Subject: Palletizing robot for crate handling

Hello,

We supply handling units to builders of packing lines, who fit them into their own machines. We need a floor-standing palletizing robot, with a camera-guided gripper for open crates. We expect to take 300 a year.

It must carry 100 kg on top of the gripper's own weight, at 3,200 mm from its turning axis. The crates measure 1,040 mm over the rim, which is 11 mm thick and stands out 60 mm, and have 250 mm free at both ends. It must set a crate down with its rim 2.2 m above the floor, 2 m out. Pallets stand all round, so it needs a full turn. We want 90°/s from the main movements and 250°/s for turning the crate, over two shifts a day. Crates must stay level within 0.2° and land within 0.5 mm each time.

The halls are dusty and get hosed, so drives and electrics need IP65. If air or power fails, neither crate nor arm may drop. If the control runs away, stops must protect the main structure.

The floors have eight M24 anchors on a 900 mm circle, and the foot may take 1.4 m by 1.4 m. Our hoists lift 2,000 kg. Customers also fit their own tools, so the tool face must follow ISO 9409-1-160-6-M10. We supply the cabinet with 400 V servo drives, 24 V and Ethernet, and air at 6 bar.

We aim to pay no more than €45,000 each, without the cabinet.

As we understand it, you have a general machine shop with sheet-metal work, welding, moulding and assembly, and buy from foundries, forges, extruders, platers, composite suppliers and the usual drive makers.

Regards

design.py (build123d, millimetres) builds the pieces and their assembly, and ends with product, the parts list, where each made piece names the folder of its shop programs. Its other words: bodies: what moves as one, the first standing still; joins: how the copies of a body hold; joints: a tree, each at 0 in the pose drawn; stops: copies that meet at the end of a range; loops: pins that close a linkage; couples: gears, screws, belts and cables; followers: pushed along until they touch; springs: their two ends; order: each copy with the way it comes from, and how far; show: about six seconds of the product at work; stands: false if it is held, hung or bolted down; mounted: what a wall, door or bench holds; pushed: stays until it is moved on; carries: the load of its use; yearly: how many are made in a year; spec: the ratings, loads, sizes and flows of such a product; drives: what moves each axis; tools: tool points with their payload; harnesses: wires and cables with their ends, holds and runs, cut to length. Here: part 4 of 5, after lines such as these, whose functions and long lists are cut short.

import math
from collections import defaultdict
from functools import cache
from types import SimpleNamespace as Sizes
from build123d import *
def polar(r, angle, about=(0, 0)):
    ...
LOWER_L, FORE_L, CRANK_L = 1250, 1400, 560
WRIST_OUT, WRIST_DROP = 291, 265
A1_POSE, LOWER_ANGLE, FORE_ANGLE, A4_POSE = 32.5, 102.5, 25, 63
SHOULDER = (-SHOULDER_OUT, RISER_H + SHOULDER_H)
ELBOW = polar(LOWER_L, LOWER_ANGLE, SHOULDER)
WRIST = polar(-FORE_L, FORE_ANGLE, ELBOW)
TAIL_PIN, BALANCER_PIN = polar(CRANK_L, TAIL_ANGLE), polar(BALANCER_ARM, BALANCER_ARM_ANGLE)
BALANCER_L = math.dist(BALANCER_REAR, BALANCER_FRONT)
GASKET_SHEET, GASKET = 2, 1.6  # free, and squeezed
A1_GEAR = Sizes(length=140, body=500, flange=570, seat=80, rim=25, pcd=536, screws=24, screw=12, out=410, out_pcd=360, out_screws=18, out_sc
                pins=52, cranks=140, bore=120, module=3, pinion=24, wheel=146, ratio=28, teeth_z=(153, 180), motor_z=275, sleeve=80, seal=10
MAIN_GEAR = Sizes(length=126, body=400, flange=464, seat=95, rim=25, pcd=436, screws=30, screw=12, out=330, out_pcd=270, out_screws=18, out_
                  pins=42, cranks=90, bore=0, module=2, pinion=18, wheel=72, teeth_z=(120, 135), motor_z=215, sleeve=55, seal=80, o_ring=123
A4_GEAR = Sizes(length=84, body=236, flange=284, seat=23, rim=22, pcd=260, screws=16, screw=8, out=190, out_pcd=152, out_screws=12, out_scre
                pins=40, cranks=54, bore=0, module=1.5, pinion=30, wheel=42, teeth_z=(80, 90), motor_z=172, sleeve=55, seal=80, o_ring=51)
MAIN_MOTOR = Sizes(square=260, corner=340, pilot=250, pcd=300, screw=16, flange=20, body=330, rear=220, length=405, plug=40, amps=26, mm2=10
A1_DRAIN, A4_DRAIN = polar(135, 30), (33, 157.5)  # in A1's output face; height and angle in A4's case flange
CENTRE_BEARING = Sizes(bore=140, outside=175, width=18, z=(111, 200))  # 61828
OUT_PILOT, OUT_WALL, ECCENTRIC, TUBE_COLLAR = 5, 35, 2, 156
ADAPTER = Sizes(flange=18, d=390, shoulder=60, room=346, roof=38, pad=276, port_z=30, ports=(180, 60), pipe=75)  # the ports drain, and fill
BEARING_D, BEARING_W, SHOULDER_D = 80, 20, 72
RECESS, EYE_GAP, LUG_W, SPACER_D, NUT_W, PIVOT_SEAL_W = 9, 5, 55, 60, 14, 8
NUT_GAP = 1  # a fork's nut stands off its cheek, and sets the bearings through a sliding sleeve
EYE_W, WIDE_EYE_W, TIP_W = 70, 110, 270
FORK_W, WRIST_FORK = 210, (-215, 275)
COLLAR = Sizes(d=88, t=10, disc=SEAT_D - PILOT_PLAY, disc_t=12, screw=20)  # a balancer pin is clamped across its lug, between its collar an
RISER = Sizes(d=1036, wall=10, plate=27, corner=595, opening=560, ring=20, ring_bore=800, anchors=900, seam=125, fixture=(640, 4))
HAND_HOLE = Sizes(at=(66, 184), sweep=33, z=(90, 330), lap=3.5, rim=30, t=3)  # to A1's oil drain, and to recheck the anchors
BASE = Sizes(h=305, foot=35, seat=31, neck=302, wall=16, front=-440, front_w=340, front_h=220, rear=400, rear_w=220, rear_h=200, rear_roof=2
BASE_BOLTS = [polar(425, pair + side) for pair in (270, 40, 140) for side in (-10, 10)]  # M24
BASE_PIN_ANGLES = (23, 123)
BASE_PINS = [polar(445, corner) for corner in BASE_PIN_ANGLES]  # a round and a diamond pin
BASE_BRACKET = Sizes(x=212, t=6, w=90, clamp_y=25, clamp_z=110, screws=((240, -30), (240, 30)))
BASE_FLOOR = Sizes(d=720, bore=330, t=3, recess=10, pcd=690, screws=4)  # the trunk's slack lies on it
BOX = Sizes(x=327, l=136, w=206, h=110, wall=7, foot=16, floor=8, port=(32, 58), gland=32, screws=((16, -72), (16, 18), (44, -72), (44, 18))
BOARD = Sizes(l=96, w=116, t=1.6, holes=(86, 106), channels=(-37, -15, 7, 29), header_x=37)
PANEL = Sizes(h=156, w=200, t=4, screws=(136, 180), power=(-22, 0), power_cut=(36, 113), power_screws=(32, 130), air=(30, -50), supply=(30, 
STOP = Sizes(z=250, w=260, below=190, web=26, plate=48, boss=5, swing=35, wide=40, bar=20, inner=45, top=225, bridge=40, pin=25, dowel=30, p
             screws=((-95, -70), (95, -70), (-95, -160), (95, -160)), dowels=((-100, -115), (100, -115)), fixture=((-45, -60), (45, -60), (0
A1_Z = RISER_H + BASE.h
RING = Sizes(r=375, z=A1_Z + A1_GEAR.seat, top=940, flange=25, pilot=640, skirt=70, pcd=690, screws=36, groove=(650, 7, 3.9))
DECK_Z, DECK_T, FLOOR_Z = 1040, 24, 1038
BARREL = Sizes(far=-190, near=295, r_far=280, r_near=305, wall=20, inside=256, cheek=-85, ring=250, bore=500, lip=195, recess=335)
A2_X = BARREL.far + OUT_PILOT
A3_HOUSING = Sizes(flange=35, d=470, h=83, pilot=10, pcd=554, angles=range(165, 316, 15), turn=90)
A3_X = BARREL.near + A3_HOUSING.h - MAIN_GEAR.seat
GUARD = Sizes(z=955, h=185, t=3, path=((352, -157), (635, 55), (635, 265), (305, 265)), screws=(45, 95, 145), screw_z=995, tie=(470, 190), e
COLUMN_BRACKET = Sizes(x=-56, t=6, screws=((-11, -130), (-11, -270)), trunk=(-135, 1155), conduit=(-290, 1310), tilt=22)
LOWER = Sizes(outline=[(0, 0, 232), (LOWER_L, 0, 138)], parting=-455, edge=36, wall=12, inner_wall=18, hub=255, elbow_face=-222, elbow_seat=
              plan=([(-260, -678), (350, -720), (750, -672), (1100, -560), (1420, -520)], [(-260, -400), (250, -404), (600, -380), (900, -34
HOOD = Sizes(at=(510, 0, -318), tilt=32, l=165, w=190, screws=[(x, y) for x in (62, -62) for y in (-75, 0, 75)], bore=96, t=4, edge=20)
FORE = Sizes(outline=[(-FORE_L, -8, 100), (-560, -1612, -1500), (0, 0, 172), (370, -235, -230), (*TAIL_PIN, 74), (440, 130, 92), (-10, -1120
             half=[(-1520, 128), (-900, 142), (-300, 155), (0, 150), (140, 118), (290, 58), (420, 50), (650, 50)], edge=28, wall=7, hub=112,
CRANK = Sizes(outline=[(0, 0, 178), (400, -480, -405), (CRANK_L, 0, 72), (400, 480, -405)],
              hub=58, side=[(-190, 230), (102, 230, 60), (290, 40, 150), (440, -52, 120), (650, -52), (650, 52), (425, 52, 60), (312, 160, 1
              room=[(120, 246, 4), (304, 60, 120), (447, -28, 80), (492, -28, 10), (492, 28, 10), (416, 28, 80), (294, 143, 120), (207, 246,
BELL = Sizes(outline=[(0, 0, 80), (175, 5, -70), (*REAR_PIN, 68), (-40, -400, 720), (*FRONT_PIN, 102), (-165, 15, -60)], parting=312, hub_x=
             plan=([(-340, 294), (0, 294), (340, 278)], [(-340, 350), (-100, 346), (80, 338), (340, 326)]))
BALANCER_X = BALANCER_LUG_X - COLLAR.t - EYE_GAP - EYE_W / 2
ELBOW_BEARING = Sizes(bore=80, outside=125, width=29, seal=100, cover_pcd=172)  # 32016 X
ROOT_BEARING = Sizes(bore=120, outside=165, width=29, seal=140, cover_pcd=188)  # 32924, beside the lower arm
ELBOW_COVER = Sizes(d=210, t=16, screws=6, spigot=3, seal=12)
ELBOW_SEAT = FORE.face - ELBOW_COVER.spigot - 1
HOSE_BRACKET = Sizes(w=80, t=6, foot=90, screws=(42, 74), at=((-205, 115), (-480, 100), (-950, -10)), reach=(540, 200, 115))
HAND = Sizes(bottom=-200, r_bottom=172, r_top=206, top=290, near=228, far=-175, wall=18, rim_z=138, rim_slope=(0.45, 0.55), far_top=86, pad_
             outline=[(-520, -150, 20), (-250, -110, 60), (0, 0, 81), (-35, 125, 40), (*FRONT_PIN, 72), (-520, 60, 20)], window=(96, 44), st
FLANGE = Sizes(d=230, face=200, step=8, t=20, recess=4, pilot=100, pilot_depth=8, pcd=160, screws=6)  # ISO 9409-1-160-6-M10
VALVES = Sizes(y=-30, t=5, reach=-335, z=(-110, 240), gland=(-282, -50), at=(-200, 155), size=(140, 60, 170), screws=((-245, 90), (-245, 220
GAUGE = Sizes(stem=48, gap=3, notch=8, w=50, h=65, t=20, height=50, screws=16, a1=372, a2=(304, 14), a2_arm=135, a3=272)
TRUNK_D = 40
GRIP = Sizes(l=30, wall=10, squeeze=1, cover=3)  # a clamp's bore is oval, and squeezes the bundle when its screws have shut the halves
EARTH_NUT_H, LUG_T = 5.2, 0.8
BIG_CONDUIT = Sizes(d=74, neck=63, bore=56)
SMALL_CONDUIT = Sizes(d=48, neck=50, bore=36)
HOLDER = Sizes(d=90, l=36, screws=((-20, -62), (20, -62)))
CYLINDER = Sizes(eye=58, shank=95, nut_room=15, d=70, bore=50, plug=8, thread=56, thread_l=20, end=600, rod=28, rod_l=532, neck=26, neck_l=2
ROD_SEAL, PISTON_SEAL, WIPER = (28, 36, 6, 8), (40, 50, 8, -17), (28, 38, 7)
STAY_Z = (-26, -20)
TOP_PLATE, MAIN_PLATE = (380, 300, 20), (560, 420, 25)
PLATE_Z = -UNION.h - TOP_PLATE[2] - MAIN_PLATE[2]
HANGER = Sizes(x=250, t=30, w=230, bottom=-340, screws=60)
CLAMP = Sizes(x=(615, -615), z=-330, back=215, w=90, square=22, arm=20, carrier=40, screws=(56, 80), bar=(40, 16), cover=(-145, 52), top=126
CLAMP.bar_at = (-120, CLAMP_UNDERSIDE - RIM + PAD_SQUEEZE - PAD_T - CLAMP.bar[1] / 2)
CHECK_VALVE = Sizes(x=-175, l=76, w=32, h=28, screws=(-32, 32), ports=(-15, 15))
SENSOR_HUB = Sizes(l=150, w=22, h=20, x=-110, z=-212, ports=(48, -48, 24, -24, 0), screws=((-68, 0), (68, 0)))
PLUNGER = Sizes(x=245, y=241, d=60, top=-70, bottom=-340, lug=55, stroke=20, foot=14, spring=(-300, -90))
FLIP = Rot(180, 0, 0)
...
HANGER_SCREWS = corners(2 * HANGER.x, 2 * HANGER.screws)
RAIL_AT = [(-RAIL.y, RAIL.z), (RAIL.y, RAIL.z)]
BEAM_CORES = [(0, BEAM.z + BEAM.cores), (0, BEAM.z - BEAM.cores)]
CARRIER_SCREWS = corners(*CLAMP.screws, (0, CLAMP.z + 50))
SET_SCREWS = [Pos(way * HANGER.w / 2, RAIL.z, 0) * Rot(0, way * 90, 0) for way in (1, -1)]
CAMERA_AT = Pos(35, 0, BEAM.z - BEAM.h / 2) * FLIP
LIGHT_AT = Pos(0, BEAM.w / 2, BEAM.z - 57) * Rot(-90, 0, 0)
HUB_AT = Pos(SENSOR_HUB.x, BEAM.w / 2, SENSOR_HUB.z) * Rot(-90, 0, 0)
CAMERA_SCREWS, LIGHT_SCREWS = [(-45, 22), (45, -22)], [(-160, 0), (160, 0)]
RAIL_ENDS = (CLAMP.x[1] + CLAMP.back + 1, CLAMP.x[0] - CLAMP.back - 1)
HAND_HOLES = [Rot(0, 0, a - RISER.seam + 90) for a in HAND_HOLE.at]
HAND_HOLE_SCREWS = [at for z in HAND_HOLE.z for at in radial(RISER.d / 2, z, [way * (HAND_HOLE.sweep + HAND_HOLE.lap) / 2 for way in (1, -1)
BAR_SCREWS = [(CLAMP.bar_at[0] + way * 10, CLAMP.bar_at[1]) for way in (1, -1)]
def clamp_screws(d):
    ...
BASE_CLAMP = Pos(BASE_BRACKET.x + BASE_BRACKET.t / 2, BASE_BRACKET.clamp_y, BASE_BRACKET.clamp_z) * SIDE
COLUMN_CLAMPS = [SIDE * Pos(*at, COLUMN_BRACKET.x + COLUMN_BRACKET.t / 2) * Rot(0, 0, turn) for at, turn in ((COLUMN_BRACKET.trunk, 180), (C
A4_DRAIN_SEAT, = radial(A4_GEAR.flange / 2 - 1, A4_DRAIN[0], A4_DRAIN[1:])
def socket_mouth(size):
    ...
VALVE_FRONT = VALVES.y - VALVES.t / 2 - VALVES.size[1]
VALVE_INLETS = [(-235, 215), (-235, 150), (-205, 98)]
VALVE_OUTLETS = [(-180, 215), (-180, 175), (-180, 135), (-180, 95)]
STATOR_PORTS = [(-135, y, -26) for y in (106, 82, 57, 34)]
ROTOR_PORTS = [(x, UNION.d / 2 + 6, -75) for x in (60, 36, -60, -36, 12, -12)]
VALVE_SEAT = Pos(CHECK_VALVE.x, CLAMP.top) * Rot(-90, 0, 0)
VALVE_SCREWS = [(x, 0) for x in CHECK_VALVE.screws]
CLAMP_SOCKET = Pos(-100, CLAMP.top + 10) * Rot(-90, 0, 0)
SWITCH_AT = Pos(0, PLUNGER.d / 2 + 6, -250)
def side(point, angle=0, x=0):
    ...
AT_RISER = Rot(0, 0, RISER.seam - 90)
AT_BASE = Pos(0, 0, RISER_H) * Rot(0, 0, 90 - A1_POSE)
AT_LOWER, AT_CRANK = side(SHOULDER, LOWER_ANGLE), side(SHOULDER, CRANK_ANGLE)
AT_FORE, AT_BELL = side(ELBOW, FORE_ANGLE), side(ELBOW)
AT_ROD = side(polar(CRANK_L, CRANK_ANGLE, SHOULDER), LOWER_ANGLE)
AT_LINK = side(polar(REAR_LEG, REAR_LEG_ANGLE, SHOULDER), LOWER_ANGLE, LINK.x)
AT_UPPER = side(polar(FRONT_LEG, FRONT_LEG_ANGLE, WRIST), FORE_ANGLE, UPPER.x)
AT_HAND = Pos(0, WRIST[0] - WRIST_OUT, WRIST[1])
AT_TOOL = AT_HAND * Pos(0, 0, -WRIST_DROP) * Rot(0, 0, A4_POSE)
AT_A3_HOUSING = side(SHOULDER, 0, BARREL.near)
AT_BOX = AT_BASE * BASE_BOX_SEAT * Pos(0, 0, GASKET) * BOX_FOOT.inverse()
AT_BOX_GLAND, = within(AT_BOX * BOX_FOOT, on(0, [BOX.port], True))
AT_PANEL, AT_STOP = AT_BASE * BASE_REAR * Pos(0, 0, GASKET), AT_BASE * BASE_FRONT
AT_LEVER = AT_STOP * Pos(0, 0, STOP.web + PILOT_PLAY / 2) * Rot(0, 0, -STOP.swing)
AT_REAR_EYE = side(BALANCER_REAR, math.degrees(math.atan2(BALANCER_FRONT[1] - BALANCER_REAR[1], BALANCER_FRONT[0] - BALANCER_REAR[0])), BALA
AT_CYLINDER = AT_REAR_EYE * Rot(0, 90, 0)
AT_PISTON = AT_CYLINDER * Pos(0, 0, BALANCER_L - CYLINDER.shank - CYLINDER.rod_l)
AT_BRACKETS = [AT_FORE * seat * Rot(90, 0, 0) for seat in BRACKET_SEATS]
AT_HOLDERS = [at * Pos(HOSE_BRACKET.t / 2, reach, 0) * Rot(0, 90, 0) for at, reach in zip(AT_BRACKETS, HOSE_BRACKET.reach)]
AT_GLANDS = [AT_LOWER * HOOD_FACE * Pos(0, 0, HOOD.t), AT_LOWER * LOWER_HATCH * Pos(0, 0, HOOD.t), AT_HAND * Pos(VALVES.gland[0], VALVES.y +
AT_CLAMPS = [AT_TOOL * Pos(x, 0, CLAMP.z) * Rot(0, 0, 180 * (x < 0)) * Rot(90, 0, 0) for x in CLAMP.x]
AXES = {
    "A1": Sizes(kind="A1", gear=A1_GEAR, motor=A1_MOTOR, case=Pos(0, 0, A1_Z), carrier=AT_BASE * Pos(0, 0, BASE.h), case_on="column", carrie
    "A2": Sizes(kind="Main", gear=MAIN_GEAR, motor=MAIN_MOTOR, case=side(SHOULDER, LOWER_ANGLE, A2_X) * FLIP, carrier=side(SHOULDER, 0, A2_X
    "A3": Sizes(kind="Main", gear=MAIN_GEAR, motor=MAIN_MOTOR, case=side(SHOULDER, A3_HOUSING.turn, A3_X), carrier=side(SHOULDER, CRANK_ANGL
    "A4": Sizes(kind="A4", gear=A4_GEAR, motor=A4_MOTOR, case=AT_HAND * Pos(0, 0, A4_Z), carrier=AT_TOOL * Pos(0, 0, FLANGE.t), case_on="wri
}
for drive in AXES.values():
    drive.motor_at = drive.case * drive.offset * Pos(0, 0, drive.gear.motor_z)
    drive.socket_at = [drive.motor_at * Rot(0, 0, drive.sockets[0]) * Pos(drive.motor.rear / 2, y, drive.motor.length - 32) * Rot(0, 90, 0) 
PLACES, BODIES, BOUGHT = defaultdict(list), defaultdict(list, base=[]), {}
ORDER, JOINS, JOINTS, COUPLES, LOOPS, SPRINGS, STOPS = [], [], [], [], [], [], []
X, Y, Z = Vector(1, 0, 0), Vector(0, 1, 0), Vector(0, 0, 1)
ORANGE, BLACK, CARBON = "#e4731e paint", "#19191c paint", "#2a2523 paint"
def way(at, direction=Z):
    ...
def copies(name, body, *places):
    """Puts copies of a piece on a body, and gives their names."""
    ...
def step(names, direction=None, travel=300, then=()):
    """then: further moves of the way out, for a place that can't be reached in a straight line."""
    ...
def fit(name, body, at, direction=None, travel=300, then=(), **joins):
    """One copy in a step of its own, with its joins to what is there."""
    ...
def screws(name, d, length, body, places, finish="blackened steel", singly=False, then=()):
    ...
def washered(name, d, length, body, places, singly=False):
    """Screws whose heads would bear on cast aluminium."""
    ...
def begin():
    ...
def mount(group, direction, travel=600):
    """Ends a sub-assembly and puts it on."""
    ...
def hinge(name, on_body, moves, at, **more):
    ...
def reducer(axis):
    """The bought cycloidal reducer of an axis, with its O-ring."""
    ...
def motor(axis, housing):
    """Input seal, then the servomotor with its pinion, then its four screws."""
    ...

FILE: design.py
def eye_bearings(at, width, eye, eye_body, pin_body, sides=1):
    """Bearings, seals and the spacer ring in an eye; at is the face of the lug beside it."""
    middle = at * Pos(0, 0, EYE_GAP + width / 2)
    for k, face in enumerate((middle * FLIP * Pos(0, 0, width / 2), middle * Pos(0, 0, width / 2))):
        seat = face * Pos(0, 0, -RECESS - BEARING_W)
        rings = copies("Pivot bearing cup", eye_body, seat) + copies("Pivot bearing cone", pin_body, seat)
        step(rings, way(face), 40)
        JOINS.append([rings[0], eye, "press"])
        if k < sides:
            fit("Pivot seal", eye_body, face * Pos(0, 0, -PIVOT_SEAL_W), way(face), 20, press=eye)  # flush with the eye; its lip looks outward, and lets spent grease out
        if k == 0:
            fit("Spacer ring", pin_body, face * Pos(0, 0, -RECESS), way(face), 20)


def cap(face, body, host, nipple=True):
    fit("Pivot cap" if nipple else "Blind cap", body, face, way(face), 20, press=host)
    if nipple:
        fit("Grease nipple", body, face * NIPPLE_AT, way(face), 12)


def link_pin(at, lug, body, nipple=False):
    back = at * Pos(0, 0, -LUG_W)
    fit("Link pin", body, back * Pos(0, 0, RECESS), -way(at), 145, press=lug)
    cap(back * FLIP, body, lug, nipple)


def balancer_pin(at, lug, body):
    seat = at * Pos(0, 0, RECESS - LUG_W) * FLIP
    fit("Balancer pin", body, at, way(at), 60, press=lug)
    fit("Pin disc", body, seat, way(seat), 30)
    fit("Pin bolt", body, seat * Pos(0, 0, COLLAR.disc_t), way(seat), 50)


def close_eye(at, width, eye, eye_body, pin_body, nipple=True):
    face = at * Pos(0, 0, EYE_GAP + width)
    fit("Lock nut", pin_body, face * Pos(0, 0, -RECESS), way(at), 20)
    cap(face, eye_body, eye, nipple)


def fork_pin(name, at, span, width, fork, body):
    fit(f"{name} pin", body, at * Pos(0, 0, span[0] + RECESS), -X, span[1] - span[0] + 20, press=fork)
    fit(f"{name} sleeve", body, at * Pos(0, 0, width / 2 - RECESS), X, span[1] - width / 2 + 30)
    fit("Lock nut", body, at * Pos(0, 0, span[1] - RECESS + NUT_GAP), X, 20)
    cap(at * Pos(0, 0, span[1]), body, fork)


def gauge_block(at, body):
    fit("Gauge block", body, at, way(at), 60)
    screws("Gauge block screw", 6, 80, body, [at * foot * Pos(0, 0, GAUGE.h) for foot in GAUGE_FEET])
    fit("Gauge cartridge", body, at, way(at), 60)

def split_cover(plate, gland_name, face):
    """Each half, with half a gland in its notch, goes on beside the harness."""
    for at in (face, face * Rot(0, 0, 180)):
        begin()
        half = fit(plate, "lower arm", at)
        fit(gland_name, "lower arm", at * Pos(0, 0, HOOD.t), -way(at, X), 60)
        mount(half.lower(), way(at), 60)


def harness_clamp(name, d, body, at, slide=X, then=()):
    """Two halves, and a cover plate that takes the screws' heads. It gives the hold for the harness."""
    h = d + 2 * GRIP.wall
    lower = fit(name, body, at, way(at, slide), 40, then)
    fit(name, body, at * Pos(0, 0, h) * FLIP, way(at), 40)
    cover = fit(f"{name} cover", body, at * Pos(0, 0, h), way(at), 40)
    screws(f"{name} screw", 6, 10 * math.ceil((h + GRIP.cover + 6) / 10), body, within(at, on(h + GRIP.cover, clamp_screws(d))))
    return {"by": lower, "at": (at * Pos(0, 0, h / 2)).position, "along": way(at, X), "after": cover}


def adapter(axis):
    d = AXES[axis]
    at = d.case * Pos(0, 0, d.gear.seat + d.gear.rim)
    d.ports = within(at, ADAPTER_PORTS)
    return fit("Motor adapter", d.case_on, at, way(at))


# The main joints. Ranges count from the pose: A1 +-185, A2 from level to 39 behind upright, A3 from 17 above level to 109 below, A4 +-350.
hinge("A1", "base", "column", Pos(0, 0, RING.z), range=[-185 - A1_POSE, 185 - A1_POSE])
hinge("A2", "column", "lower arm", side(SHOULDER, 0, A2_X - 60), range=[51 - LOWER_ANGLE, 180 - LOWER_ANGLE])
hinge("A3", "column", "crank", side(SHOULDER, 0, A3_X + 60), range=[-17 - FORE_ANGLE, 109 - FORE_ANGLE], after={"A2": 143 - LOWER_ANGLE, "A4": -A4_POSE})
hinge("elbow", "lower arm", "forearm", AT_FORE)
hinge("wrist pivot", "forearm", "wrist", side(WRIST))
hinge("A4", "wrist", "flange", AXES["A4"].case, range=[-350 - A4_POSE, 350 - A4_POSE])
hinge("crank pin", "crank", "drive rod", AT_ROD)
hinge("rear link foot", "column", "rear link", AT_LINK)
hinge("bell crank hub", "lower arm", "bell crank", side(ELBOW, 0, BELL.hub_x))
hinge("upper link rear", "bell crank", "upper link", AT_UPPER * Pos(FORE_L, 0, 0))
hinge("balancer pivot", "column", "cylinder", AT_REAR_EYE)
JOINTS.append({"name": "balancer stroke", "type": "slide", "on": "cylinder", "moves": "piston", "at": AT_PISTON.position, "axis": way(AT_CYLINDER)})
for pair, pin_at in ((("drive rod", "forearm"), AT_ROD * Pos(LOWER_L, 0, 0)), (("rear link", "bell crank"), AT_LINK * Pos(LOWER_L, 0, 0)), (("upper link", "wrist"), AT_UPPER),
                     (("piston", "lower arm"), AT_LOWER * Pos(*BALANCER_PIN, BALANCER_X))):
    LOOPS.append({"between": pair, "at": pin_at.position, "axis": X})

# The M16 of the reducers' outputs, the A3 housing and the stop, and the balancer pins' M20, are class 10.9, tightened to 110 and 170 kN.
# An output's 18 screws then pass 40 kN m by friction, and their washers press the casting with 110 MPa.
# Screws are tightened to torque; pinion screws, set screws, the stay and the balancer's threads also get threadlocker, and the stop's dowels retaining compound.
# 1. Riser: fillet welds all round
fit("Riser shell", "base", AT_RISER)
fit("Riser ring", "base", Pos(), -Z, weld="Riser shell-1")
fit("Riser plate", "base", AT_BASE, Z, weld="Riser shell-1")
for pin_name, pin_at in zip(("Base pin", "Diamond pin"), within(AT_BASE, on(-RISER.plate + 1, BASE_PINS))):
    fit(pin_name, "base", pin_at * Rot(0, 0, sum(BASE_PIN_ANGLES) / 2), Z, 60, press="Riser plate-1")

# 2. Axis 1: reducer, column and base
begin()
reducer("A1")
begin()
fit("Cable tube", "base", Pos(0, 0, A1_Z), press="A1 reducer carrier-1")
fit("Tube O-ring", "base", Pos(0, 0, A1_Z + 28), Z)
mount("cable tube", -Z)
fit("A1 gear housing", "column", Pos(0, 0, RING.z), -Z)
fit("Column O-ring", "column", Pos(0, 0, RING.z - RING.groove[2] / 2), Z, 200)
screws("A1 case screw", 12, 45, "column", on(RING.z + A1_GEAR.rim, case_holes(A1_GEAR)))
begin()
fit("Column", "column", Pos())
fit("Tube seal", "column", Pos(0, 0, HUB_Z + CENTRE_BEARING.width + 16) * FLIP, -Z, press="Column-1")
balancer_pin(HORN_LUG, "Column-1", "column")
step(copies("Oil plug", "column", *on(DECK_Z - 1, DECK_PLUGS)), Z, 40)
fit("Oil plug", "column", RING_DRAIN, -X, 40)
fit("Gauge cartridge", "column", A2_GAUGE, X, 60)
mount("column", Z)
washered("Ring screw", 12, 50, "column", on(RING.z - RING.flange, circle_of(RING.pcd, RING.screws, 5), True))
begin()
fit("Base", "base", AT_BASE)
gauge_block(AT_BASE * A1_GAUGE, "base")
mount("base", -Z, 300)
washered("Carrier screw", 16, 65, "base", within(AT_BASE, on(BASE_ROOF, out_holes(A1_GEAR), True)))
fit("Oil plug", "base", AT_BASE * Pos(*A1_DRAIN, BASE.h) * FLIP, -Z, 60)
fit("Base cable bracket", "base", AT_BASE * Plane.XZ.location, -Z)
screws("Bracket screw", 8, 20, "base", within(AT_BASE, on(BASE_ROOF - BASE_BRACKET.t, BASE_BRACKET.screws, True)))
fit("Base floor", "base", AT_BASE * Pos(0, 0, BASE_FLOOR.recess - BASE_FLOOR.t), -Z, 60)
screws("Cover screw", 6, 16, "base", within(AT_BASE, on(BASE_FLOOR.recess - BASE_FLOOR.t, FLOOR_SCREWS, True)), "zinc steel")
mount("turntable", Z)
for seat_at in within(AT_BASE, on(BASE.seat, BASE_BOLTS)):
    fit("Base washer", "base", seat_at, Z, 30)
    fit("Base bolt", "base", seat_at * Pos(0, 0, 4), Z, 70)
motor("A1", "Column-1")

# 3. Trailing stop
for pin_at in within(AT_STOP, on(-45, STOP.dowels)):
    fit("Stop dowel", "base", pin_at, way(AT_STOP), 60, press="Base-1")
begin()
fit("Stop bracket", "base", AT_STOP)
fit("Stop lever", "stop lever", AT_LEVER, way(AT_STOP, Y))
fit("Stop pin", "stop lever", AT_LEVER * Pos(0, 0, LEVER_BACK + 0.5), way(AT_STOP), 110, press="Stop lever-1")
fit("Pin set screw", "stop lever", AT_LEVER * LEVER_LOCK * Pos(0, 0, 0.5), way(AT_LEVER * LEVER_LOCK), 20)
mount("trailing stop", way(AT_STOP), 200)
screws("Stop screw", 16, 80, "base", within(AT_STOP, on(STOP.plate - 2, STOP.screws)))
fit("Stop pad", "stop lever", AT_LEVER, way(AT_STOP), 80)
AT_SLEEVE = AT_LEVER * Pos(0, sum(STOP.pad_y) / 2, STOP.bar)
fit("Pad sleeve", "stop lever", AT_SLEEVE, way(AT_STOP), 80)
screws("Bracket screw", 8, 20, "stop lever", [AT_SLEEVE * Pos(0, 0, 9.5)])
hinge("trailing stop", "base", "stop lever", AT_LEVER, range=[0, 2 * STOP.swing])
STOPS += [{"joint": "trailing stop", "at": end, "between": ["Stop pad-1", "Stop bracket-1"]} for end in (0, 2 * STOP.swing)]

# 4. Axis 2: the lower arm with its drive
begin()
fit("Lower arm", "lower arm", AT_LOWER)
balancer_pin(AT_LOWER * LOWER_LUG, "Lower arm-1", "lower arm")
begin()
reducer("A2")
A2_ADAPTER = adapter("A2")
mount("A2 gear", X)
screws("Case screw", 12, 65, "lower arm", within(AXES["A2"].case, on(MAIN_GEAR.seat, case_holes(MAIN_GEAR), True)), ORANGE)
# A2's oil is changed from outside with the arm upright: one pipe then hangs straight down, and the other sets the level.
for port_at in AXES["A2"].ports:
    fit("Oil pipe", "lower arm", port_at, way(port_at), 90)
    fit("Port plug", "lower arm", port_at * Pos(0, 0, ADAPTER.pipe), way(port_at), 20)
for buffer_name, buffer_seats in (("Arm buffer", A2_BUFFERS), ("Buffer", ELBOW_BUFFERS)):
    for seat_at in within(AT_LOWER, buffer_seats):
        fit(buffer_name, "lower arm", seat_at, way(seat_at), 30)
AT_SHAFT = AT_LOWER * Pos(LOWER_L, 0, 0)
begin()
fit("Elbow shaft", "lower arm", AT_SHAFT)
fit("Oil plug", "lower arm", AT_SHAFT * GREASE_WAY, -X, 20)
fit("Grease nipple", "lower arm", AT_SHAFT * ELBOW_NIPPLE, way(AT_SHAFT * ELBOW_NIPPLE), 12)
mount("elbow shaft", X, 300)
step(copies("Shaft washer", "lower arm", *within(AT_LOWER, on(SHAFT_SEAT, SHAFT_SCREWS, True))), -X)
screws("Shaft screw", 16, 80, "lower arm", within(AT_LOWER, on(SHAFT_SEAT - 3, SHAFT_SCREWS, True)))
screws("Bonding screw", 10, 16, "lower arm", [AT_LOWER * at * Pos(0, 0, lug) for at, lug in zip(BONDING_SCREWS, (0, 0, LUG_T))], "zinc steel")
mount("lower arm", -X)
washered("Carrier screw", 16, 65, "column", within(AT_SHOULDER, on(A2_X + OUT_WALL, out_holes(MAIN_GEAR))), True)
motor("A2", A2_ADAPTER)
fit("Column cable bracket", "column", Plane.XZ.location, Z, 700)
screws("Bracket screw", 8, 20, "column", on(FLOOR_Z + COLUMN_BRACKET.t, COLUMN_BRACKET.screws))

# 5. Axis 3: gear housing, reducer and crank
begin()
reducer("A3")
fit("A3 gear housing", "column", AT_A3_HOUSING, -X)
A3_ADAPTER = adapter("A3")
for port_at in AXES["A3"].ports:
    fit("Port plug", "column", port_at, way(port_at), 20)
washered("A3 case screw", 12, 70, "column", within(AXES["A3"].case, on(MAIN_GEAR.seat + MAIN_GEAR.rim + ADAPTER.flange, case_holes(MAIN_GEAR))))
link_pin(AT_A3_HOUSING * A3_LUG, "A3 gear housing-1", "column")
fit("Gauge cartridge", "column", AT_A3_HOUSING * A3_GAUGE, X, 80)
begin()
fit("Crank", "crank", AT_CRANK)
for buffer_name, seat_at in zip(("Buffer", "Short buffer"), within(AT_CRANK, CRANK_BUFFERS)):
    fit(buffer_name, "crank", seat_at, way(seat_at), 30)
mount("crank", -X, 300)
washered("Crank screw", 16, 90, "crank", within(AT_CRANK, on(A3_X - CRANK.hub, out_holes(MAIN_GEAR), True)))
mount("A3 gear", X)
washered("Housing screw", 16, 80, "column", within(AT_A3_HOUSING, on(A3_HOUSING.flange, A3_SCREWS)))
motor("A3", A3_ADAPTER)
eye_bearings(AT_ROD * Pos(0, 0, -WIDE_EYE_W / 2 - EYE_GAP), WIDE_EYE_W, "Crank-1", "crank", "drive rod", 2)

# 6. Forearm and drive rod
begin()
fit("Forearm", "forearm", AT_FORE)
for hub_name, hub_at, hub_bearing in zip(("Elbow", "Root"), within(AT_FORE, faces_of((0, 0), 2 * FORE.face)), (ELBOW_BEARING, ROOT_BEARING)):
    seat_at = hub_at * Pos(0, 0, ELBOW_SEAT - FORE.face - hub_bearing.width)
    elbow_rings = copies(f"{hub_name} bearing cup", "forearm", seat_at) + copies(f"{hub_name} bearing cone", "lower arm", seat_at)
    step(elbow_rings, way(hub_at), 50)
    JOINS.append([elbow_rings[0], "Forearm-1", "press"])
    begin()
    cover_copy = fit(f"{hub_name} cover", "forearm", hub_at)
    fit(f"{hub_name} seal", "forearm", hub_at * Pos(0, 0, ELBOW_COVER.t - ELBOW_COVER.seal), way(hub_at), 30, press=cover_copy)  # its lip looks outward, and lets spent grease out
    mount(cover_copy.lower(), way(hub_at), 50)
    screws("Elbow cover screw", 8, 30, "forearm", within(hub_at, on(ELBOW_COVER.t, circle_of(hub_bearing.cover_pcd, ELBOW_COVER.screws))))
eye_bearings(AT_FORE * Pos(*TAIL_PIN, -WIDE_EYE_W / 2 - EYE_GAP), WIDE_EYE_W, "Forearm-1", "forearm", "drive rod", 2)
eye_bearings(side(WRIST, 0, -TIP_W / 2 - EYE_GAP), TIP_W, "Forearm-1", "forearm", "wrist", 2)
fit("Forearm cap", "forearm", AT_FORE * FORE_HATCH, way(AT_FORE * FORE_HATCH), 40, glue="Forearm-1")
mount("forearm", X, 650)
fit("Elbow nut", "lower arm", side(ELBOW, -90, ELBOW_SEAT), X)
fit("Nut set screw", "lower arm", side(ELBOW, -90, ELBOW_SEAT) * radial(ELBOW_BEARING.bore / 2 + 25, ELBOW_LOCK_Z, (90,))[0], Y, 35)
fit("Drive rod", "drive rod", AT_ROD, way(AT_CRANK, X))
for end_at in within(AT_ROD, on(0, ROD_ENDS)):
    fork_pin("Fork", end_at, (-FORK_W / 2, FORK_W / 2), WIDE_EYE_W, "Drive rod-1", "drive rod")

# 7. Wrist with axis 4
begin()
reducer("A4")
fit("Wrist housing", "wrist", AT_HAND, Z)
screws("A4 case screw", 8, 40, "wrist", within(AXES["A4"].case, on(A4_GEAR.seat, case_holes(A4_GEAR), True)), ORANGE)
fit("Tool flange", "flange", AT_TOOL, -Z)
screws("Flange screw", 10, 25, "flange", within(AT_TOOL, on(11, out_holes(A4_GEAR), True)))
link_pin(AT_HAND * HAND_LUG, "Wrist housing-1", "wrist")
step(copies("Oil plug", "wrist", *within(AT_HAND * A4_MOTOR_FACE, on(0, HAND_PLUGS))), Z)
fit("Sight glass", "wrist", AT_HAND * HAND_SIGHT, way(HAND_SIGHT), 30)
fit("Drain plug", "wrist", AXES["A4"].case * A4_DRAIN_SEAT, way(A4_DRAIN_SEAT), 40)
gauge_block(AT_HAND * A4_GAUGE, "wrist")
fit("Type plate", "wrist", AT_HAND, Vector(polar(1, -30)), 30, glue="Wrist housing-1")
motor("A4", "Wrist housing-1")
mount("wrist", -Y)
fork_pin("Wrist", side(WRIST), WRIST_FORK, TIP_W, "Wrist housing-1", "wrist")

# 8. Levelling links
begin()
fit("Upper link tube", "upper link", AT_UPPER)
for eye_at, lug_at, pin_on in ((AT_UPPER, AT_HAND * HAND_LUG, "wrist"), (AT_UPPER * Pos(FORE_L, 0, 0) * Rot(0, 0, 180), AT_BELL * BELL_FRONT_LUG, "bell crank")):
    eye_bearings(lug_at, EYE_W, fit("Link eye", "upper link", eye_at, -way(eye_at, X), 120, glue="Upper link tube-1"), "upper link", pin_on)
begin()
fit("Bell crank", "bell crank", AT_BELL)
eye_bearings(side(ELBOW, 0, BELL_LUG_X), WIDE_EYE_W, "Bell crank-1", "bell crank", "lower arm")
link_pin(AT_BELL * BELL_FRONT_LUG, "Bell crank-1", "bell crank", True)
link_pin(AT_BELL * BELL_REAR_LUG, "Bell crank-1", "bell crank")
mount("bell crank", X)
close_eye(AT_BELL * BELL_FRONT_LUG, EYE_W, "Link eye-2", "upper link", "bell crank", False)
mount("upper link", X)
# The wrist's cap covers the nut, so it goes in last; a forked wedge between the eye's rim and the lug leads the press force past the bearings.
close_eye(AT_HAND * HAND_LUG, EYE_W, "Link eye-1", "upper link", "wrist")
close_eye(side(ELBOW, -60, BELL_LUG_X), WIDE_EYE_W, "Bell crank-1", "bell crank", "lower arm")
begin()
fit("Rear link", "rear link", AT_LINK)
REAR_LUGS = ((AT_A3_HOUSING * A3_LUG, "column"), (AT_BELL * BELL_REAR_LUG, "bell crank"))
for lug_at, pin_on in REAR_LUGS:
    eye_bearings(lug_at, EYE_W, "Rear link-1", "rear link", pin_on)
mount("rear link", X)
for lug_at, pin_on in REAR_LUGS:
    close_eye(lug_at, EYE_W, "Rear link-1", "rear link", pin_on)

# 9. Balancer: oil on the rod side, pressed by two gas accumulators at 100 to 160 bar
# The piston stays 55 mm clear of the head's weld, and has 45 mm left when A2's buffer is squeezed to 20 mm.
begin()
fit("Cylinder head", "cylinder", AT_CYLINDER)
fit("Cylinder tube", "cylinder", AT_CYLINDER, -way(AT_CYLINDER), weld="Cylinder head-1")
begin()
fit("Guide bush", "cylinder", AT_CYLINDER * Pos(0, 0, BUSH_Z))
fit("Rod seal", "cylinder", AT_CYLINDER * Pos(0, 0, BUSH_Z + ROD_SEAL[3]), -way(AT_CYLINDER), 30)
fit("Bush O-ring", "cylinder", AT_CYLINDER * Pos(0, 0, BUSH_Z + 24), way(AT_CYLINDER), 30)
mount("guide bush", -way(AT_CYLINDER))
JOINS.append(["Guide bush-1", "Cylinder head-1", "press"])
fit("Rod wiper", "cylinder", AT_CYLINDER * Pos(0, 0, BLOCK_Z + CYLINDER.block[2] - WIPER[2]), way(AT_CYLINDER), 30, press="Cylinder head-1")
begin()
fit("Piston rod", "piston", AT_PISTON)
fit("Stud O-ring", "piston", AT_PISTON * Pos(0, 0, -2.5), -way(AT_CYLINDER), 40)
fit("Piston", "piston", AT_PISTON, -way(AT_CYLINDER), 40)
fit("Piston seal", "piston", AT_PISTON * Pos(0, 0, sum(PISTON_SEAL[2:])) * FLIP, -way(AT_CYLINDER), 30)
mount("piston", -way(AT_CYLINDER), 700)
fit("Cylinder plug", "cylinder", AT_CYLINDER, -way(AT_CYLINDER), 40)
step(copies("Accumulator", "cylinder", *within(AT_CYLINDER, on(BLOCK_Z, [(0, CYLINDER.ports), (0, -CYLINDER.ports)], True))), -way(AT_CYLINDER), 30)
for valve_name, end_at in zip(("Filling valve", "Rupture plug", "Pressure gauge"), within(AT_CYLINDER, [*OIL_ENDS, GAUGE_PORT])):
    fit(valve_name, "cylinder", end_at, way(end_at), 30)
fit("Jam nut", "cylinder", AT_CYLINDER * Pos(0, 0, CYLINDER.shank), -way(AT_CYLINDER), 50)  # locks the rear eye square to the head
ON_COLLAR = Pos(0, 0, COLLAR.t)
BALANCER_EYES = ((AT_REAR_EYE, HORN_LUG * ON_COLLAR, "cylinder", "column"), (AT_REAR_EYE * Pos(BALANCER_L, 0, 0) * Rot(0, 0, 180), AT_LOWER * LOWER_LUG * ON_COLLAR, "piston", "lower arm"))
for eye_at, lug_at, eye_on, pin_on in BALANCER_EYES:
    eye_bearings(lug_at, EYE_W, fit("Balancer eye", eye_on, eye_at, -way(eye_at, X), 40), eye_on, pin_on)
mount("balancer", -X)
for number, (_, lug_at, eye_on, pin_on) in enumerate(BALANCER_EYES, 1):
    close_eye(lug_at, EYE_W, f"Balancer eye-{number}", eye_on, pin_on)

# 10. Guard, conduit fittings and valves
begin()
fit("Guard floor", "column", Plane.XZ.location)
fit("Guard wall", "column", Pos(), Z, weld="Guard floor-1")
screws("Cover screw", 6, 16, "column", [side(GUARD.earth, 0, GUARD.path[1][0] + GUARD.t / 2)], "zinc steel")
fit("Guard nut", "column", side(GUARD.earth, 0, GUARD.path[1][0] - GUARD.t / 2) * FLIP, -X, 30)
mount("guard", X)
screws("Guard screw", 8, 16, "column", [seat * Pos(0, 0, GUARD.t) for seat in GUARD_SEATS], "zinc steel", True, [Y * 100, Z * 150])
for bracket_name, bracket_at, seat_at, holder_at in zip(("Elbow", "Middle", "Front"), AT_BRACKETS, BRACKET_SEATS, AT_HOLDERS):
    fit(f"{bracket_name} hose bracket", "forearm", bracket_at, -X, 60)
    screws("Hose bracket screw", 10, 20, "forearm", [AT_FORE * seat_at * Pos(x, 0, HOSE_BRACKET.t) for x in HOSE_BRACKET.screws])
    fit("Conduit holder", "forearm", holder_at, way(holder_at), 60)
    screws("Box screw", 6, 20, "forearm", within(holder_at, on(14, HOLDER.screws)))
begin()
fit("Valve bracket", "wrist", AT_HAND)
fit("Valve terminal", "wrist", AT_HAND, -Y, 60)
screws("Cover screw", 6, 16, "wrist", [AT_HAND * Pos(x, VALVES.y + VALVES.t / 2, z) * Rot(-90, 0, 0) for x, z in VALVES.screws], "zinc steel")
mount("valves", -X, 200)
screws("Guard screw", 8, 16, "wrist", [AT_HAND * seat * Pos(0, 0, VALVES.t) for seat in HAND_PAD], "zinc steel")
fit("Small gland", "wrist", AT_GLANDS[2], way(AT_GLANDS[2]), 40)
fit("Small gland nut", "wrist", AT_GLANDS[2] * Pos(0, 0, -VALVES.t) * FLIP, -way(AT_GLANDS[2]), 30)

# 11. Gripper
fit("Stay pin", "wrist", AT_HAND * Pos(*HAND.stay, HAND.bottom), -Z, 100)
fit("Flange dowel", "flange", AT_TOOL * Pos(*FLANGE_DOWEL, -10), -Z, 30, press="Tool flange-1")
step(copies("Union rotor", "flange", AT_TOOL) + copies("Union stator", "wrist", AT_HAND * Pos(0, 0, -WRIST_DROP)), -Z)
screws("Union screw", 10, 45, "flange", within(AT_TOOL, on(-30, circle_of(FLANGE.pcd, FLANGE.screws), True)), "zinc steel")
fit("Guard screw", "wrist", AT_HAND * Pos(*HAND.stay, STAY_Z[0] - WRIST_DROP) * FLIP, -Z, 17)
fit("Top plate", "flange", AT_TOOL, -Z)
fit("Main plate", "flange", AT_TOOL, -Z)
screws("Plate screw", 10, 65, "flange", within(AT_TOOL, on(PLATE_Z, PLATE_SCREWS, True)), "zinc steel")
begin()
fit("Camera beam", "flange", AT_TOOL)
fit("Camera", "flange", AT_TOOL * CAMERA_AT, -Z, 40)
screws("Cover screw", 6, 16, "flange", within(AT_TOOL * CAMERA_AT, on(6, CAMERA_SCREWS)), "zinc steel")
fit("Light bar", "flange", AT_TOOL * LIGHT_AT, way(AT_TOOL, Y), 40)

screws("Cover screw", 6, 16, "flange", within(AT_TOOL * LIGHT_AT, on(6, LIGHT_SCREWS)), "zinc steel")
fit("Sensor hub", "flange", AT_TOOL * HUB_AT, way(AT_TOOL, Y), 40)
screws("Hub screw", 4, 10, "flange", within(AT_TOOL * HUB_AT, on(5, SENSOR_HUB.screws)), "zinc steel")
RAIL_BLOCKS = [AT_TOOL * Rot(0, 0, turn) * Pos(HANGER.x, 0, 0) * SIDE for turn in (0, 180)]
for block_at in RAIL_BLOCKS:
    fit("Hanger", "flange", block_at, way(block_at), 40)
    screws("Beam screw", 12, 50, "flange", within(block_at, on(HANGER.t / 2, BEAM_CORES)), "zinc steel")
mount("gripper frame", -Z)
screws("Union screw", 10, 45, "flange", within(AT_TOOL, on(PLATE_Z + MAIN_PLATE[2], HANGER_SCREWS)), "zinc steel", True)
step(copies("Rail", "flange", *(AT_TOOL * Pos(0, y, z) * Rot(0, 0, 180 * (y < 0)) for y, z in RAIL_AT)), -way(AT_TOOL, X), 900)
for number, (y, z) in enumerate(RAIL_AT, 1):
    for x in RAIL_ENDS:
        end_at = AT_TOOL * Pos(x, y, z) * Rot(0, math.copysign(90, -x), 0)
        fit("Rail plug", "flange", end_at, -way(end_at), 20, press=f"Rail-{number}")
for number, clamp_at in enumerate(AT_CLAMPS, 1):
    jaw = f"jaw {number}"
    block_at = clamp_at * Pos(-CLAMP.back - CLAMP.carrier / 2, -CLAMP.z, 0) * Rot(0, -90, 0)
    RAIL_BLOCKS.append(block_at)
    begin()
    step(copies("Power clamp", "flange", clamp_at) + copies("Clamp shaft", jaw, clamp_at))
    fit("Check valve", "flange", clamp_at * VALVE_SEAT, Z, 40)
    screws("Valve screw", 4, 35, "flange", within(clamp_at * VALVE_SEAT, on(CHECK_VALVE.h, VALVE_SCREWS)), "zinc steel")
    fit("Clamp carrier", "flange", block_at, way(block_at), 40)
    screws("Carrier block screw", 8, 55, "flange", within(block_at, on(CLAMP.carrier / 2, CARRIER_SCREWS)), "zinc steel")
    fit("Clamp arm", jaw, clamp_at * Pos(0, 0, CLAMP.w / 2 + 1), way(clamp_at), 40)
    fit("Clamp arm", jaw, clamp_at * Pos(0, 0, -CLAMP.w / 2 - 1 - CLAMP.arm), -way(clamp_at), 40)
    begin()
    fit("Jaw pad", jaw, clamp_at, Z, 20, glue=fit("Jaw bar", jaw, clamp_at))
    mount(f"jaw bar {number}", -Z, 40)
    for end_at in faces_of((0, 0), CLAMP.w + 2 + 2 * CLAMP.arm):
        screws("Clamp screw", 6, 30, jaw, [clamp_at * Pos(*point) * end_at for point in BAR_SCREWS])
    mount(f"clamp {number}", way(clamp_at, X), 100)
    hinge(jaw, "flange", jaw, clamp_at, range=[0, 90])
for block_at in RAIL_BLOCKS:
    for seat_at in within(block_at, SET_SCREWS):
        fit("Rail set screw", "flange", seat_at, way(seat_at), 25)
for number, plunger_at in enumerate(within(AT_TOOL, PLUNGERS), 1):
    slider = f"plunger {number}"
    unit = (copies("Plunger", "flange", plunger_at) + copies("Plunger rod", slider, plunger_at) + copies("Plunger foot", slider, plunger_at * Pos(0, 0, PLUNGER.bottom - PLUNGER.stroke))
            + copies("Plunger spring", "flange", plunger_at))
    step(unit, -way(plunger_at, Y), 100)
    if number > 2:
        fit("Crate switch", "flange", plunger_at, -Z, 130, clamp=unit[0])
    spring_ends = [(plunger_at * Pos(0, 0, z)).position for z in PLUNGER.spring]
    JOINTS.append({"name": slider, "type": "slide", "on": "flange", "moves": slider, "at": spring_ends[1], "axis": Z, "range": [0, PLUNGER.stroke]})
    SPRINGS.append({"copy": unit[3], "from": [slider, spring_ends[0]], "to": ["flange", spring_ends[1]]})
    STOPS += [{"joint": slider, "at": end, "between": [copy, unit[0]]} for end, copy in zip((0, PLUNGER.stroke), unit[1:3])]
screws("Plunger screw", 10, 35, "flange", [AT_TOOL * at * Pos(0, PLUNGER.lug, PLATE_Z + MAIN_PLATE[2] + 14) for at in PLUNGERS], "zinc steel", True)

# 12. The resolver converter slides under the gear housing; its screws and gland go in from inside the base
OUT_OF_WINDOW = way(AT_BASE, X) * 300
fit("Box gasket", "base", AT_BASE * BASE_BOX_SEAT, Z, 20)
begin()
fit("Converter box", "base", AT_BOX)
fit("Converter board", "base", AT_BOX * Pos(*BOX.board, BOX.board_z), way(AT_BOX), 125)
screws("Board screw", 3, 8, "base", within(AT_BOX, on(BOX.board_z + BOARD.t, BOARD_SCREWS)), "zinc steel")
for socket_name, socket_at in zip(("Data socket X31", "Probe socket X32"), within(AT_BOX, BOX_SOCKETS)):
    fit(socket_name, "base", socket_at, way(socket_at), 30)
mount("converter", way(AT_BOX))
screws("Box foot screw", 6, 35, "base", within(AT_BASE * BASE_BOX_SEAT, on(-BASE.rear_roof, BOX.screws, True)), then=[way(AT_BASE, (0, 20, -20)), OUT_OF_WINDOW])
fit("Box gland", "base", AT_BOX_GLAND * Rot(0, 0, 30), -Z, 70, [way(AT_BASE, Y) * -30, OUT_OF_WINDOW])

# 13. The harness is drawn in through the open base, hood and head; then clamps and covers are closed round it, each in two halves
CLAMPED = {"base": harness_clamp("Trunk clamp", TRUNK_D, "base", AT_BASE * BASE_CLAMP, -X, [OUT_OF_WINDOW]), "column": harness_clamp("Trunk clamp", TRUNK_D, "column", COLUMN_CLAMPS[0]),
           "shoulder": harness_clamp("Conduit clamp", BIG_CONDUIT.d, "column", COLUMN_CLAMPS[1])}
split_cover("Hood plate", "Large gland", AT_LOWER * HOOD_FACE)
HOOD_BOND, HOOD_BOND_SCREW = HOOD.screws[3], f"Guard screw-{len(PLACES['Guard screw']) + 4}"
screws("Guard screw", 8, 16, "lower arm", [AT_GLANDS[0] * Pos(*screw, LUG_T * (screw == HOOD_BOND)) for screw in HOOD.screws], "zinc steel")
split_cover("Head cover", "Head gland", AT_LOWER * LOWER_HATCH)
screws("Cover screw", 6, 16, "lower arm", within(AT_GLANDS[1], on(0, circle_of(LOWER.hatch_pcd, 6))), "zinc steel")
fit("Lid gasket", "base", AT_BOX * Pos(0, 0, BOX.h), way(AT_BOX), 40)
fit("Box lid", "base", AT_BOX * Pos(0, 0, BOX.h + GASKET), way(AT_BOX), 40)
screws("Lid screw", 4, 12, "base", within(AT_BOX, on(BOX.h + GASKET + 3, LID_SCREWS)), "zinc steel")
fit("Panel gasket", "base", AT_BASE * BASE_REAR, way(AT_PANEL), 40)
begin()
fit("Connector panel", "base", AT_PANEL)
fit("Motor socket X30", "base", AT_PANEL * Pos(*PANEL.power, PANEL.t), way(AT_PANEL), 40)
screws("Socket screw", 4, 8, "base", within(AT_PANEL, on(PANEL.t + 4, corners(*PANEL.power_screws, PANEL.power))), "zinc steel")
for socket_name, point in (("Air coupling", PANEL.air), ("Tool socket", PANEL.supply), ("Tool socket", PANEL.bus)):
    fit(socket_name, "base", AT_PANEL * Pos(*point, PANEL.t), way(AT_PANEL), 30)
    fit("Socket nut", "base", AT_PANEL * Pos(*point, 0) * FLIP, -way(AT_PANEL), 30)
# The earth stud is locked in the bare zinc panel by two nuts; on each side, a washer and a further nut clamp one ring lug.
AT_EARTH = [AT_PANEL * Pos(*PANEL.earth, 0) * FLIP, AT_PANEL * Pos(*PANEL.earth, PANEL.t)]
fit("Earth stud", "base", AT_EARTH[1] * Pos(0, 0, 18), way(AT_PANEL), 50)
for stud_at, lug_t in zip(AT_EARTH, (LUG_T, 0)):
    for stud_part, height in (("Earth nut", 0), ("Earth washer", EARTH_NUT_H + lug_t), ("Earth nut", EARTH_NUT_H + lug_t + 1.4)):
        fit(stud_part, "base", stud_at * Pos(0, 0, height), way(stud_at), 30)
mount("connector panel", way(AT_PANEL), 100)
screws("Cover screw", 6, 16, "base", within(AT_PANEL, on(PANEL.t, corners(*PANEL.screws))), "zinc steel")
for hole_at in within(AT_RISER, HAND_HOLES):
    fit("Riser cover", "base", hole_at, way(hole_at, X), 60)
    screws("Riser screw", 8, 12, "base", [hole_at * at * Pos(0, 0, HAND_HOLE.t) for at in HAND_HOLE_SCREWS], singly=True)

# ================================================================ Wiring
# The cabinet holds the four servo drives, the brake outputs, the two-channel stop circuit and the vision computer.
# X30, 400 V from the drives, which also fuse it. Cores and plugs bear each motor's rated current without end, and 2.5 times that for seconds: A1 15 A, A2 and A3 26 A, A4 8.5 A.
# With each motor, 24 V 1.2 A for its brake, which closes when a stop cuts it. Power runs in loose screened single cores; A1's 185 degrees coil and twist a free loop that lies wholly in the base.
# The phases' screens end on X30's clamp frame and in the motor plugs' shells, with their drain wires on pins 7 and 8; the resolvers' on pin 9 and, through the EMC gland and pin 5 of their headers, on the converter box.
# Each motor has its own earth core; the frame of X30 is bonded to the stud that takes the cabinet's earth strap.
# X31, 24 V 0.3 A and RS-485: the converter board, which makes 5 V and reads each motor's resolver and thermistor on J1 to J4. X32 takes the mastering probe.
# Tool sockets, 24 V 1 A and Ethernet, and air at 6 bar: the valve terminal; from there through the rotary union to the clamps, camera, light and switches.
# The robot lifts only when both jaws report locked and both crate switches are made. If the air fails, the toggles stay over centre and the check valves keep the cylinders filled.


def point(frame, x=0, y=0, z=0):
    return [round(v, 1) for v in (frame * Pos(x, y, z)).position]


def plug(copy, by, at, out=Z, **more):
    return {"on": copy, "by": by, "at": point(at), "out": way(at, out), **more}


def grip(copy, at, along=Z):
    return {"by": copy, "at": point(at), "along": way(at, along)}


def sleeved(*via):
    return {"via": via, "cover": "braid"}


def cable(kind, start, finish, **more):
    return {"kind": kind, "from": start, "to": finish, **more}


BEHIND_PANEL = [AT_PANEL * at for at in on(PANEL.t - 14, (PANEL.power, PANEL.air, PANEL.supply, PANEL.bus), True)]
AT_INLETS = [AT_HAND * Pos(x, VALVE_FRONT - 10, z) for x, z in VALVE_INLETS]
ENDS = {"x30": plug("Motor socket X30-1", "ferrule", BEHIND_PANEL[0], pins={str(n + 1): point(BEHIND_PANEL[0], 8 * (n % 4 - 1.5), 14.6 * (n // 4 - 2.5)) for n in range(24)} | {"PE": point(BEHIND_PANEL[0], y=-50)}),
        "air": plug("Air coupling-1", "fitting", BEHIND_PANEL[1]), "supply": plug("Tool socket-1", "M12 4", BEHIND_PANEL[2]), "bus": plug("Tool socket-2", "M12 8", BEHIND_PANEL[3]),
        **{f"valve {name}": plug("Valve terminal-1", by, at, -Y) for (name, by), at in zip((("air", "fitting"), ("bus", "M12 8"), ("supply", "M12 4")), AT_INLETS)}}
ENDS["earth"] = plug("Earth nut-1", "ring M6", AT_PANEL * Pos(*PANEL.earth, -EARTH_NUT_H), -X, row=-way(AT_PANEL))
CABLES = [cable("blue PU hose 10x8", "air", "valve air", d=10), cable("violet Cat6 robot cable", "bus", "valve bus", d=6.5),
          cable("2x0.75 grey robot cable", "supply", "valve supply", d=6, cores=[["TOOL 24V", "1", "1", "brown", 1], ["TOOL 0V", "3", "3", "blue", 1]])]
RESOLVER_CORES = [("R1_", 1, 1, "white"), ("SIN", 2, 2, "green"), ("COS", 3, 3, "grey"), ("TEMP", 4, 4, "blue"), ("R2_", 6, 5, "brown"), ("SINLO", 7, 6, "yellow"), ("COSLO", 8, 7, "pink")]  # net, header pin, plug pin
WIRES = [["PE", "x30.PE", "earth.1", f"{MAIN_MOTOR.mm2} mm2 green-yellow"]]
for number, drive in enumerate(AXES.values(), 1):
    for end_name, plug_name, size, socket_copy, socket_at in zip(("motor", "resolver"), (f"M{drive.motor.plug} 8", "M23 12"), (drive.motor.plug, 23), drive.socket_copies, drive.socket_at):
        ENDS[f"{end_name} {number}"] = plug(socket_copy, plug_name, socket_at * socket_mouth(size), X, fitted_in_place=True)
    ENDS[f"j{number}"] = {"board": "Converter board-1", "ref": f"J{number}", "keyed": "axis number on the sleeve", "fitted_in_place": True}
    for k, (net, pin, colour) in enumerate((("U", 1, "black"), ("V", 2, "brown"), ("W", 6, "grey"))):
        ENDS["x30"]["pins"][f"S{net}{number}"] = point(BEHIND_PANEL[0], 8 * (number - 2.5), 43 + 4 * k)
        CABLES.append(cable(f"1x{drive.motor.mm2} screened robot cable 600 V", "x30", f"motor {number}", d=drive.motor.core_d,
                            cores=[[f"A{number} {net}", str(4 * number - 3 + k), str(pin), colour, drive.motor.amps], [f"A{number} SCREEN", f"S{net}{number}", "778"[k], "screen 0.5 mm2", 0]]))
    WIRES.append([f"A{number} PE", f"x30.{4 * number}", f"motor {number}.3", f"{drive.motor.mm2} mm2 green-yellow flex 600 V", 0])
    for k, (net, pin, colour) in enumerate((("BRAKE+", 4, "red"), ("BRAKE-", 5, "blue"))):
        WIRES.append([f"A{number} {net}", f"x30.{15 + 2 * number + k}", f"motor {number}.{pin}", f"1.5 mm2 {colour} flex 600 V", 1.2])
    signals = [(f"{net}{number}", header, plug_pin, colour) for net, header, plug_pin, colour in RESOLVER_CORES] + [("GND", 9, 8, "red"), ("CHASSIS", 5, 9, "screen")]
    CABLES.append(cable("9x0.25 screened robot cable, four twisted pairs and drain wire", f"j{number}", f"resolver {number}", d=6.8,
                        cores=[[net, str(header), str(plug_pin), colour, 0.05] for net, header, plug_pin, colour in signals]))

DECK_WAY_X = BARREL.lip - 35  # the branch to A1 and A3 passes inside the anvil of A3's lower buffer

HOLDS = {**CLAMPED,
         "box": grip("Box gland-1", AT_BOX_GLAND * Pos(0, 0, 10)),
         "hood": grip("Large gland-1", AT_GLANDS[0] * Pos(0, 0, 18)) | {"after": "Large gland-2"},
         "wrist": grip("Small gland-1", AT_GLANDS[2] * Pos(0, 0, 18)),
         "deck": {"at": [DECK_WAY_X, 20, DECK_Z + 35], "along": Y},
         "guard": {"tie": "Guard floor-1", "at": [*GUARD.tie, GUARD.z + GUARD.t + 9], "along": X},
         "elbow": grip("Head gland-1", AT_GLANDS[1] * Pos(0, 0, 18)) | {"after": "Head gland-2"},  # a swivel gland: the conduit's end turns in it, and the loose cables twist on inside the lower arm
         **{f"holder {n}": grip(f"Conduit holder-{n}", at * Pos(0, 0, HOLDER.l / 2)) for n, at in enumerate(AT_HOLDERS, 1)}}
BASE_LOOP = [point(AT_BASE, *polar(r, angle), z) for r, angle, z in ((230, 55, 70), (225, 110, 40), (215, 165, 40), (180, 220, 50), (80, 260, 130))]
RUNS = [{"via": ["x30", 205, point(AT_BASE, 295, -40, 120), "base"], "cover": "ties"}, ["earth", 100, "x30"], ["air", 190, "base"], ["supply", 145, "base"], ["bus", 150, "base"],
        *([f"j{n}", cut, point(AT_BOX, 10, BOX.board[1] + y, 92), point(AT_BOX, -40, 30 + y / 2, 75), point(AT_BOX, 0, BOX.port[1], 42), "box"] for n, (y, cut) in enumerate(zip(BOARD.channels, (315, 305, 300, 350)), 1)),
        sleeved("box", 435, point(AT_BASE, 320, 20, 60), point(AT_BASE, 280, -90, 70), "base"),
        sleeved("base", 1710, *BASE_LOOP, [0, 0, A1_Z], [0, 0, DECK_Z], "column"),
        sleeved("column", 500, [60, -240, 1140], [DECK_WAY_X, -130, 1105], "deck"),
        sleeved("deck", 615, [90, 220, 1075], [-100, 265, 1120], "motor 1"), ["deck", 685, [90, 235, 1075], [-140, 285, 1120], "resolver 1"],
        sleeved("deck", 435, [280, 180, 1065], "guard"),
        sleeved("guard", 660, [585, 175, 1030], [615, 85, 1190], "motor 3"), ["guard", 670, [570, 175, 1040], [600, 85, 1205], "resolver 3"],
        sleeved("column", 260, "shoulder"),
        {"via": ["shoulder", 790, [-60, -385, 1640], "hood"], "cover": f"conduit {BIG_CONDUIT.bore}"},
        sleeved("hood", 615, point(AT_LOWER, 480, 0, -480), point(AT_LOWER, 215, 20, -560), "motor 2"), ["hood", 650, point(AT_LOWER, 480, 0, -480), point(AT_LOWER, 215, -20, -560), "resolver 2"],
        sleeved("hood", 1040, point(AT_LOWER, 700, 0, -470), point(AT_LOWER, 1130, 0, -410), point(AT_GLANDS[1], z=-50), "elbow"),
        {"via": ["elbow", 335, "holder 1", 520, "holder 2", 505, "holder 3", 840, "wrist"], "cover": f"conduit {SMALL_CONDUIT.bore}"},
        ["wrist", 505, point(AT_HAND, -275, -230, 80), "valve air"], ["wrist", 400, point(AT_HAND, -265, -215, 50), "valve bus"], ["wrist", 360, point(AT_HAND, -245, -205, 25), "valve supply"],
        sleeved("wrist", 555, point(AT_HAND, -175, -190, 10), "motor 4"), ["wrist", 505, point(AT_HAND, -165, -205, 10), "resolver 4"]]
HARNESSES = [{"name": "Arm", "after": "Box gland-1", "ends": ENDS, "holds": HOLDS, "runs": RUNS, "cables": CABLES, "wires": WIRES},
             {"name": "Hood bond", "runs": [["plate", 140, "arm"]], "wires": [["PE", "plate.1", "arm.1", "6 mm2 green-yellow flex"]],
              "ends": {"plate": plug(HOOD_BOND_SCREW, "ring M8", AT_GLANDS[0] * Pos(*HOOD_BOND) * Rot(0, 0, 140), X, row=way(AT_GLANDS[0])),
                       "arm": plug("Bonding screw-3", "ring M10", AT_LOWER * BONDING_SCREWS[2], Y, row=X)}}]
BOX_LEADS = {"Data": ("J5", "Data socket X31-1", 150, (("+24V", "red"), ("LINK_A", "green"), ("GND", "blue"), ("LINK_B", "yellow"))),
             "Probe": ("J7", "Probe socket X32-1", 115, (("PROBE_5V", "red"), ("PROBE", "white"), ("GND", "blue")))}
for (lead_name, (header, socket_copy, cut, nets)), socket_at in zip(BOX_LEADS.items(), within(AT_BOX, BOX_SOCKETS)):
    HARNESSES.append({"name": lead_name, "after": "Probe socket X32-1", "runs": [{"via": ["board", cut, "socket"], "cover": "twisted"}],
                      "ends": {"board": {"board": "Converter board-1", "ref": header}, "socket": plug(socket_copy, "solder", socket_at * Pos(0, 0, -13) * FLIP, pitch=3)},
                      "wires": [[net, f"board.{n}", f"socket.{n}", f"AWG24 {colour}", 0.3] for n, (net, colour) in enumerate(nets, 1)]})


def lead(name, kind, d, start, via, finish):
    """A ready-made cable or a hose between two units."""
    HARNESSES.append({"name": name, "ends": {"a": start, "b": finish}, "runs": [["a", *via, "b"]], "cables": [cable(kind, "a", "b", d=d)]})


HOSE, CAMERA_CABLE, SWITCH_CABLE = ("blue PU hose 8x6", 8), ("Cat6 camera cable with 24 V", 6.5), ("8x0.25 sensor cable", 6)
for number, (lead_name, lead_kind, end_by, cut) in enumerate((("Camera feed", CAMERA_CABLE, "M12 8", 635), ("Switch feed", SWITCH_CABLE, "M12 8", 595), ("Air to open", HOSE, "fitting", 615), ("Air to close", HOSE, "fitting", 585))):
    outlet_x, outlet_z = VALVE_OUTLETS[number]
    lead(lead_name, *lead_kind, plug("Valve terminal-1", end_by, AT_HAND * Pos(outlet_x, VALVES.y - VALVES.t / 2 + 6, outlet_z), Y),
         [cut, point(AT_HAND, -228, 150 - 20 * number, 70), point(AT_HAND, -228, 145 - 20 * number, -190)], plug("Union stator-1", end_by, AT_HAND * Pos(0, 0, -WRIST_DROP) * Pos(STATOR_PORTS[number]), -X))
HUB_PORTS = [AT_TOOL * HUB_AT * Pos(x, 0, SENSOR_HUB.h) for x in SENSOR_HUB.ports]
for number, (clamp_at, hand, jaw_cut, crate_cut) in enumerate(zip(AT_CLAMPS, (1, -1), (705, 465), (430, 195))):
    for k, (lead_name, cut) in enumerate((("open", 525), ("close", 595))):
        lead(f"Clamp {number + 1} {lead_name}", *HOSE, plug("Union rotor-1", "fitting", AT_TOOL * Pos(ROTOR_PORTS[2 * number + k]), Y),
             [cut, point(AT_TOOL, hand * 120, 205 + 20 * k, -90), point(AT_TOOL, hand * (330 + 20 * k), 70, -90)],
             plug(f"Check valve-{number + 1}", "fitting", clamp_at * VALVE_SEAT * Pos(CHECK_VALVE.ports[k], 0, CHECK_VALVE.h)))
    lead(f"Jaw {number + 1} switches", "4x0.25 sensor cable", 4.5, plug("Sensor hub-1", "M8 4", HUB_PORTS[number]), [jaw_cut, point(AT_TOOL, hand * HANGER.x, 135, -185), point(AT_TOOL, hand * 460, 60, -130)],
         plug(f"Power clamp-{number + 1}", "M8 4", clamp_at * CLAMP_SOCKET))
    lead(f"Crate switch {number + 1}", "3x0.14 sensor cable", 3, plug("Sensor hub-1", "M8 3", HUB_PORTS[2 + number]), [crate_cut], plug(f"Crate switch-{number + 1}", "lead", AT_TOOL * PLUNGERS[2 + number] * SWITCH_AT))
lead("Switches", *SWITCH_CABLE, plug("Union rotor-1", "M12 8", AT_TOOL * Pos(ROTOR_PORTS[5]), Y), [290, point(AT_TOOL, -50, 235, -150)], plug("Sensor hub-1", "M12 8", HUB_PORTS[4]))
lead("Camera", *CAMERA_CABLE, plug("Union rotor-1", "M12 8", AT_TOOL * Pos(ROTOR_PORTS[4]), Y), [450, point(AT_TOOL, 10, 245, -190)], plug("Camera-1", "M12 8", AT_TOOL * CAMERA_AT * Pos(14, -31, 36), -Y))
lead("Light", "4x0.25 sensor cable", 4.5, plug("Camera-1", "M8 4", AT_TOOL * CAMERA_AT * Pos(-33, 0, 36), -X), [275, point(AT_TOOL, -190, 20, -385)], plug("Light bar-1", "lead", AT_TOOL * LIGHT_AT * Pos(-145, 0, 26), -X))


# ================================================================ Pieces
# The foundry heat-treats every A356 casting to T6 before it is machined, as its casting order says.
MADE = {
    "Riser shell": ("mild steel S235", BLACK),
    "Riser ring": ("mild steel S235", BLACK),
    "Riser plate": ("mild steel S235", BLACK),
    "Base floor": ("aluminium 5052-H32", "aluminium"),
    "Riser cover": ("mild steel S235", BLACK),
    "Base": ("aluminium A356", BLACK),
    "A1 gear housing": ("aluminium A356", ORANGE),
    "Column": ("aluminium A356", ORANGE),
    "A3 gear housing": ("aluminium A356", ORANGE),
    "Motor adapter": ("aluminium A356", ORANGE),
    "Lower arm": ("aluminium A356", ORANGE),
    "Forearm": ("aluminium A356", CARBON),
    "Crank": ("aluminium A356", ORANGE),
    "Drive rod": ("aluminium A356", ORANGE),
    "Rear link": ("aluminium A356", ORANGE),
    "Bell crank": ("aluminium A356", ORANGE),
    "Wrist housing": ("aluminium A356", ORANGE),
    "Converter box": ("aluminium A356", BLACK),
    "Stop bracket": ("ductile iron", BLACK),
    "Link pin": ("alloy steel 42CrMo4", "steel"),
    "Fork pin": ("alloy steel 42CrMo4", "steel"),
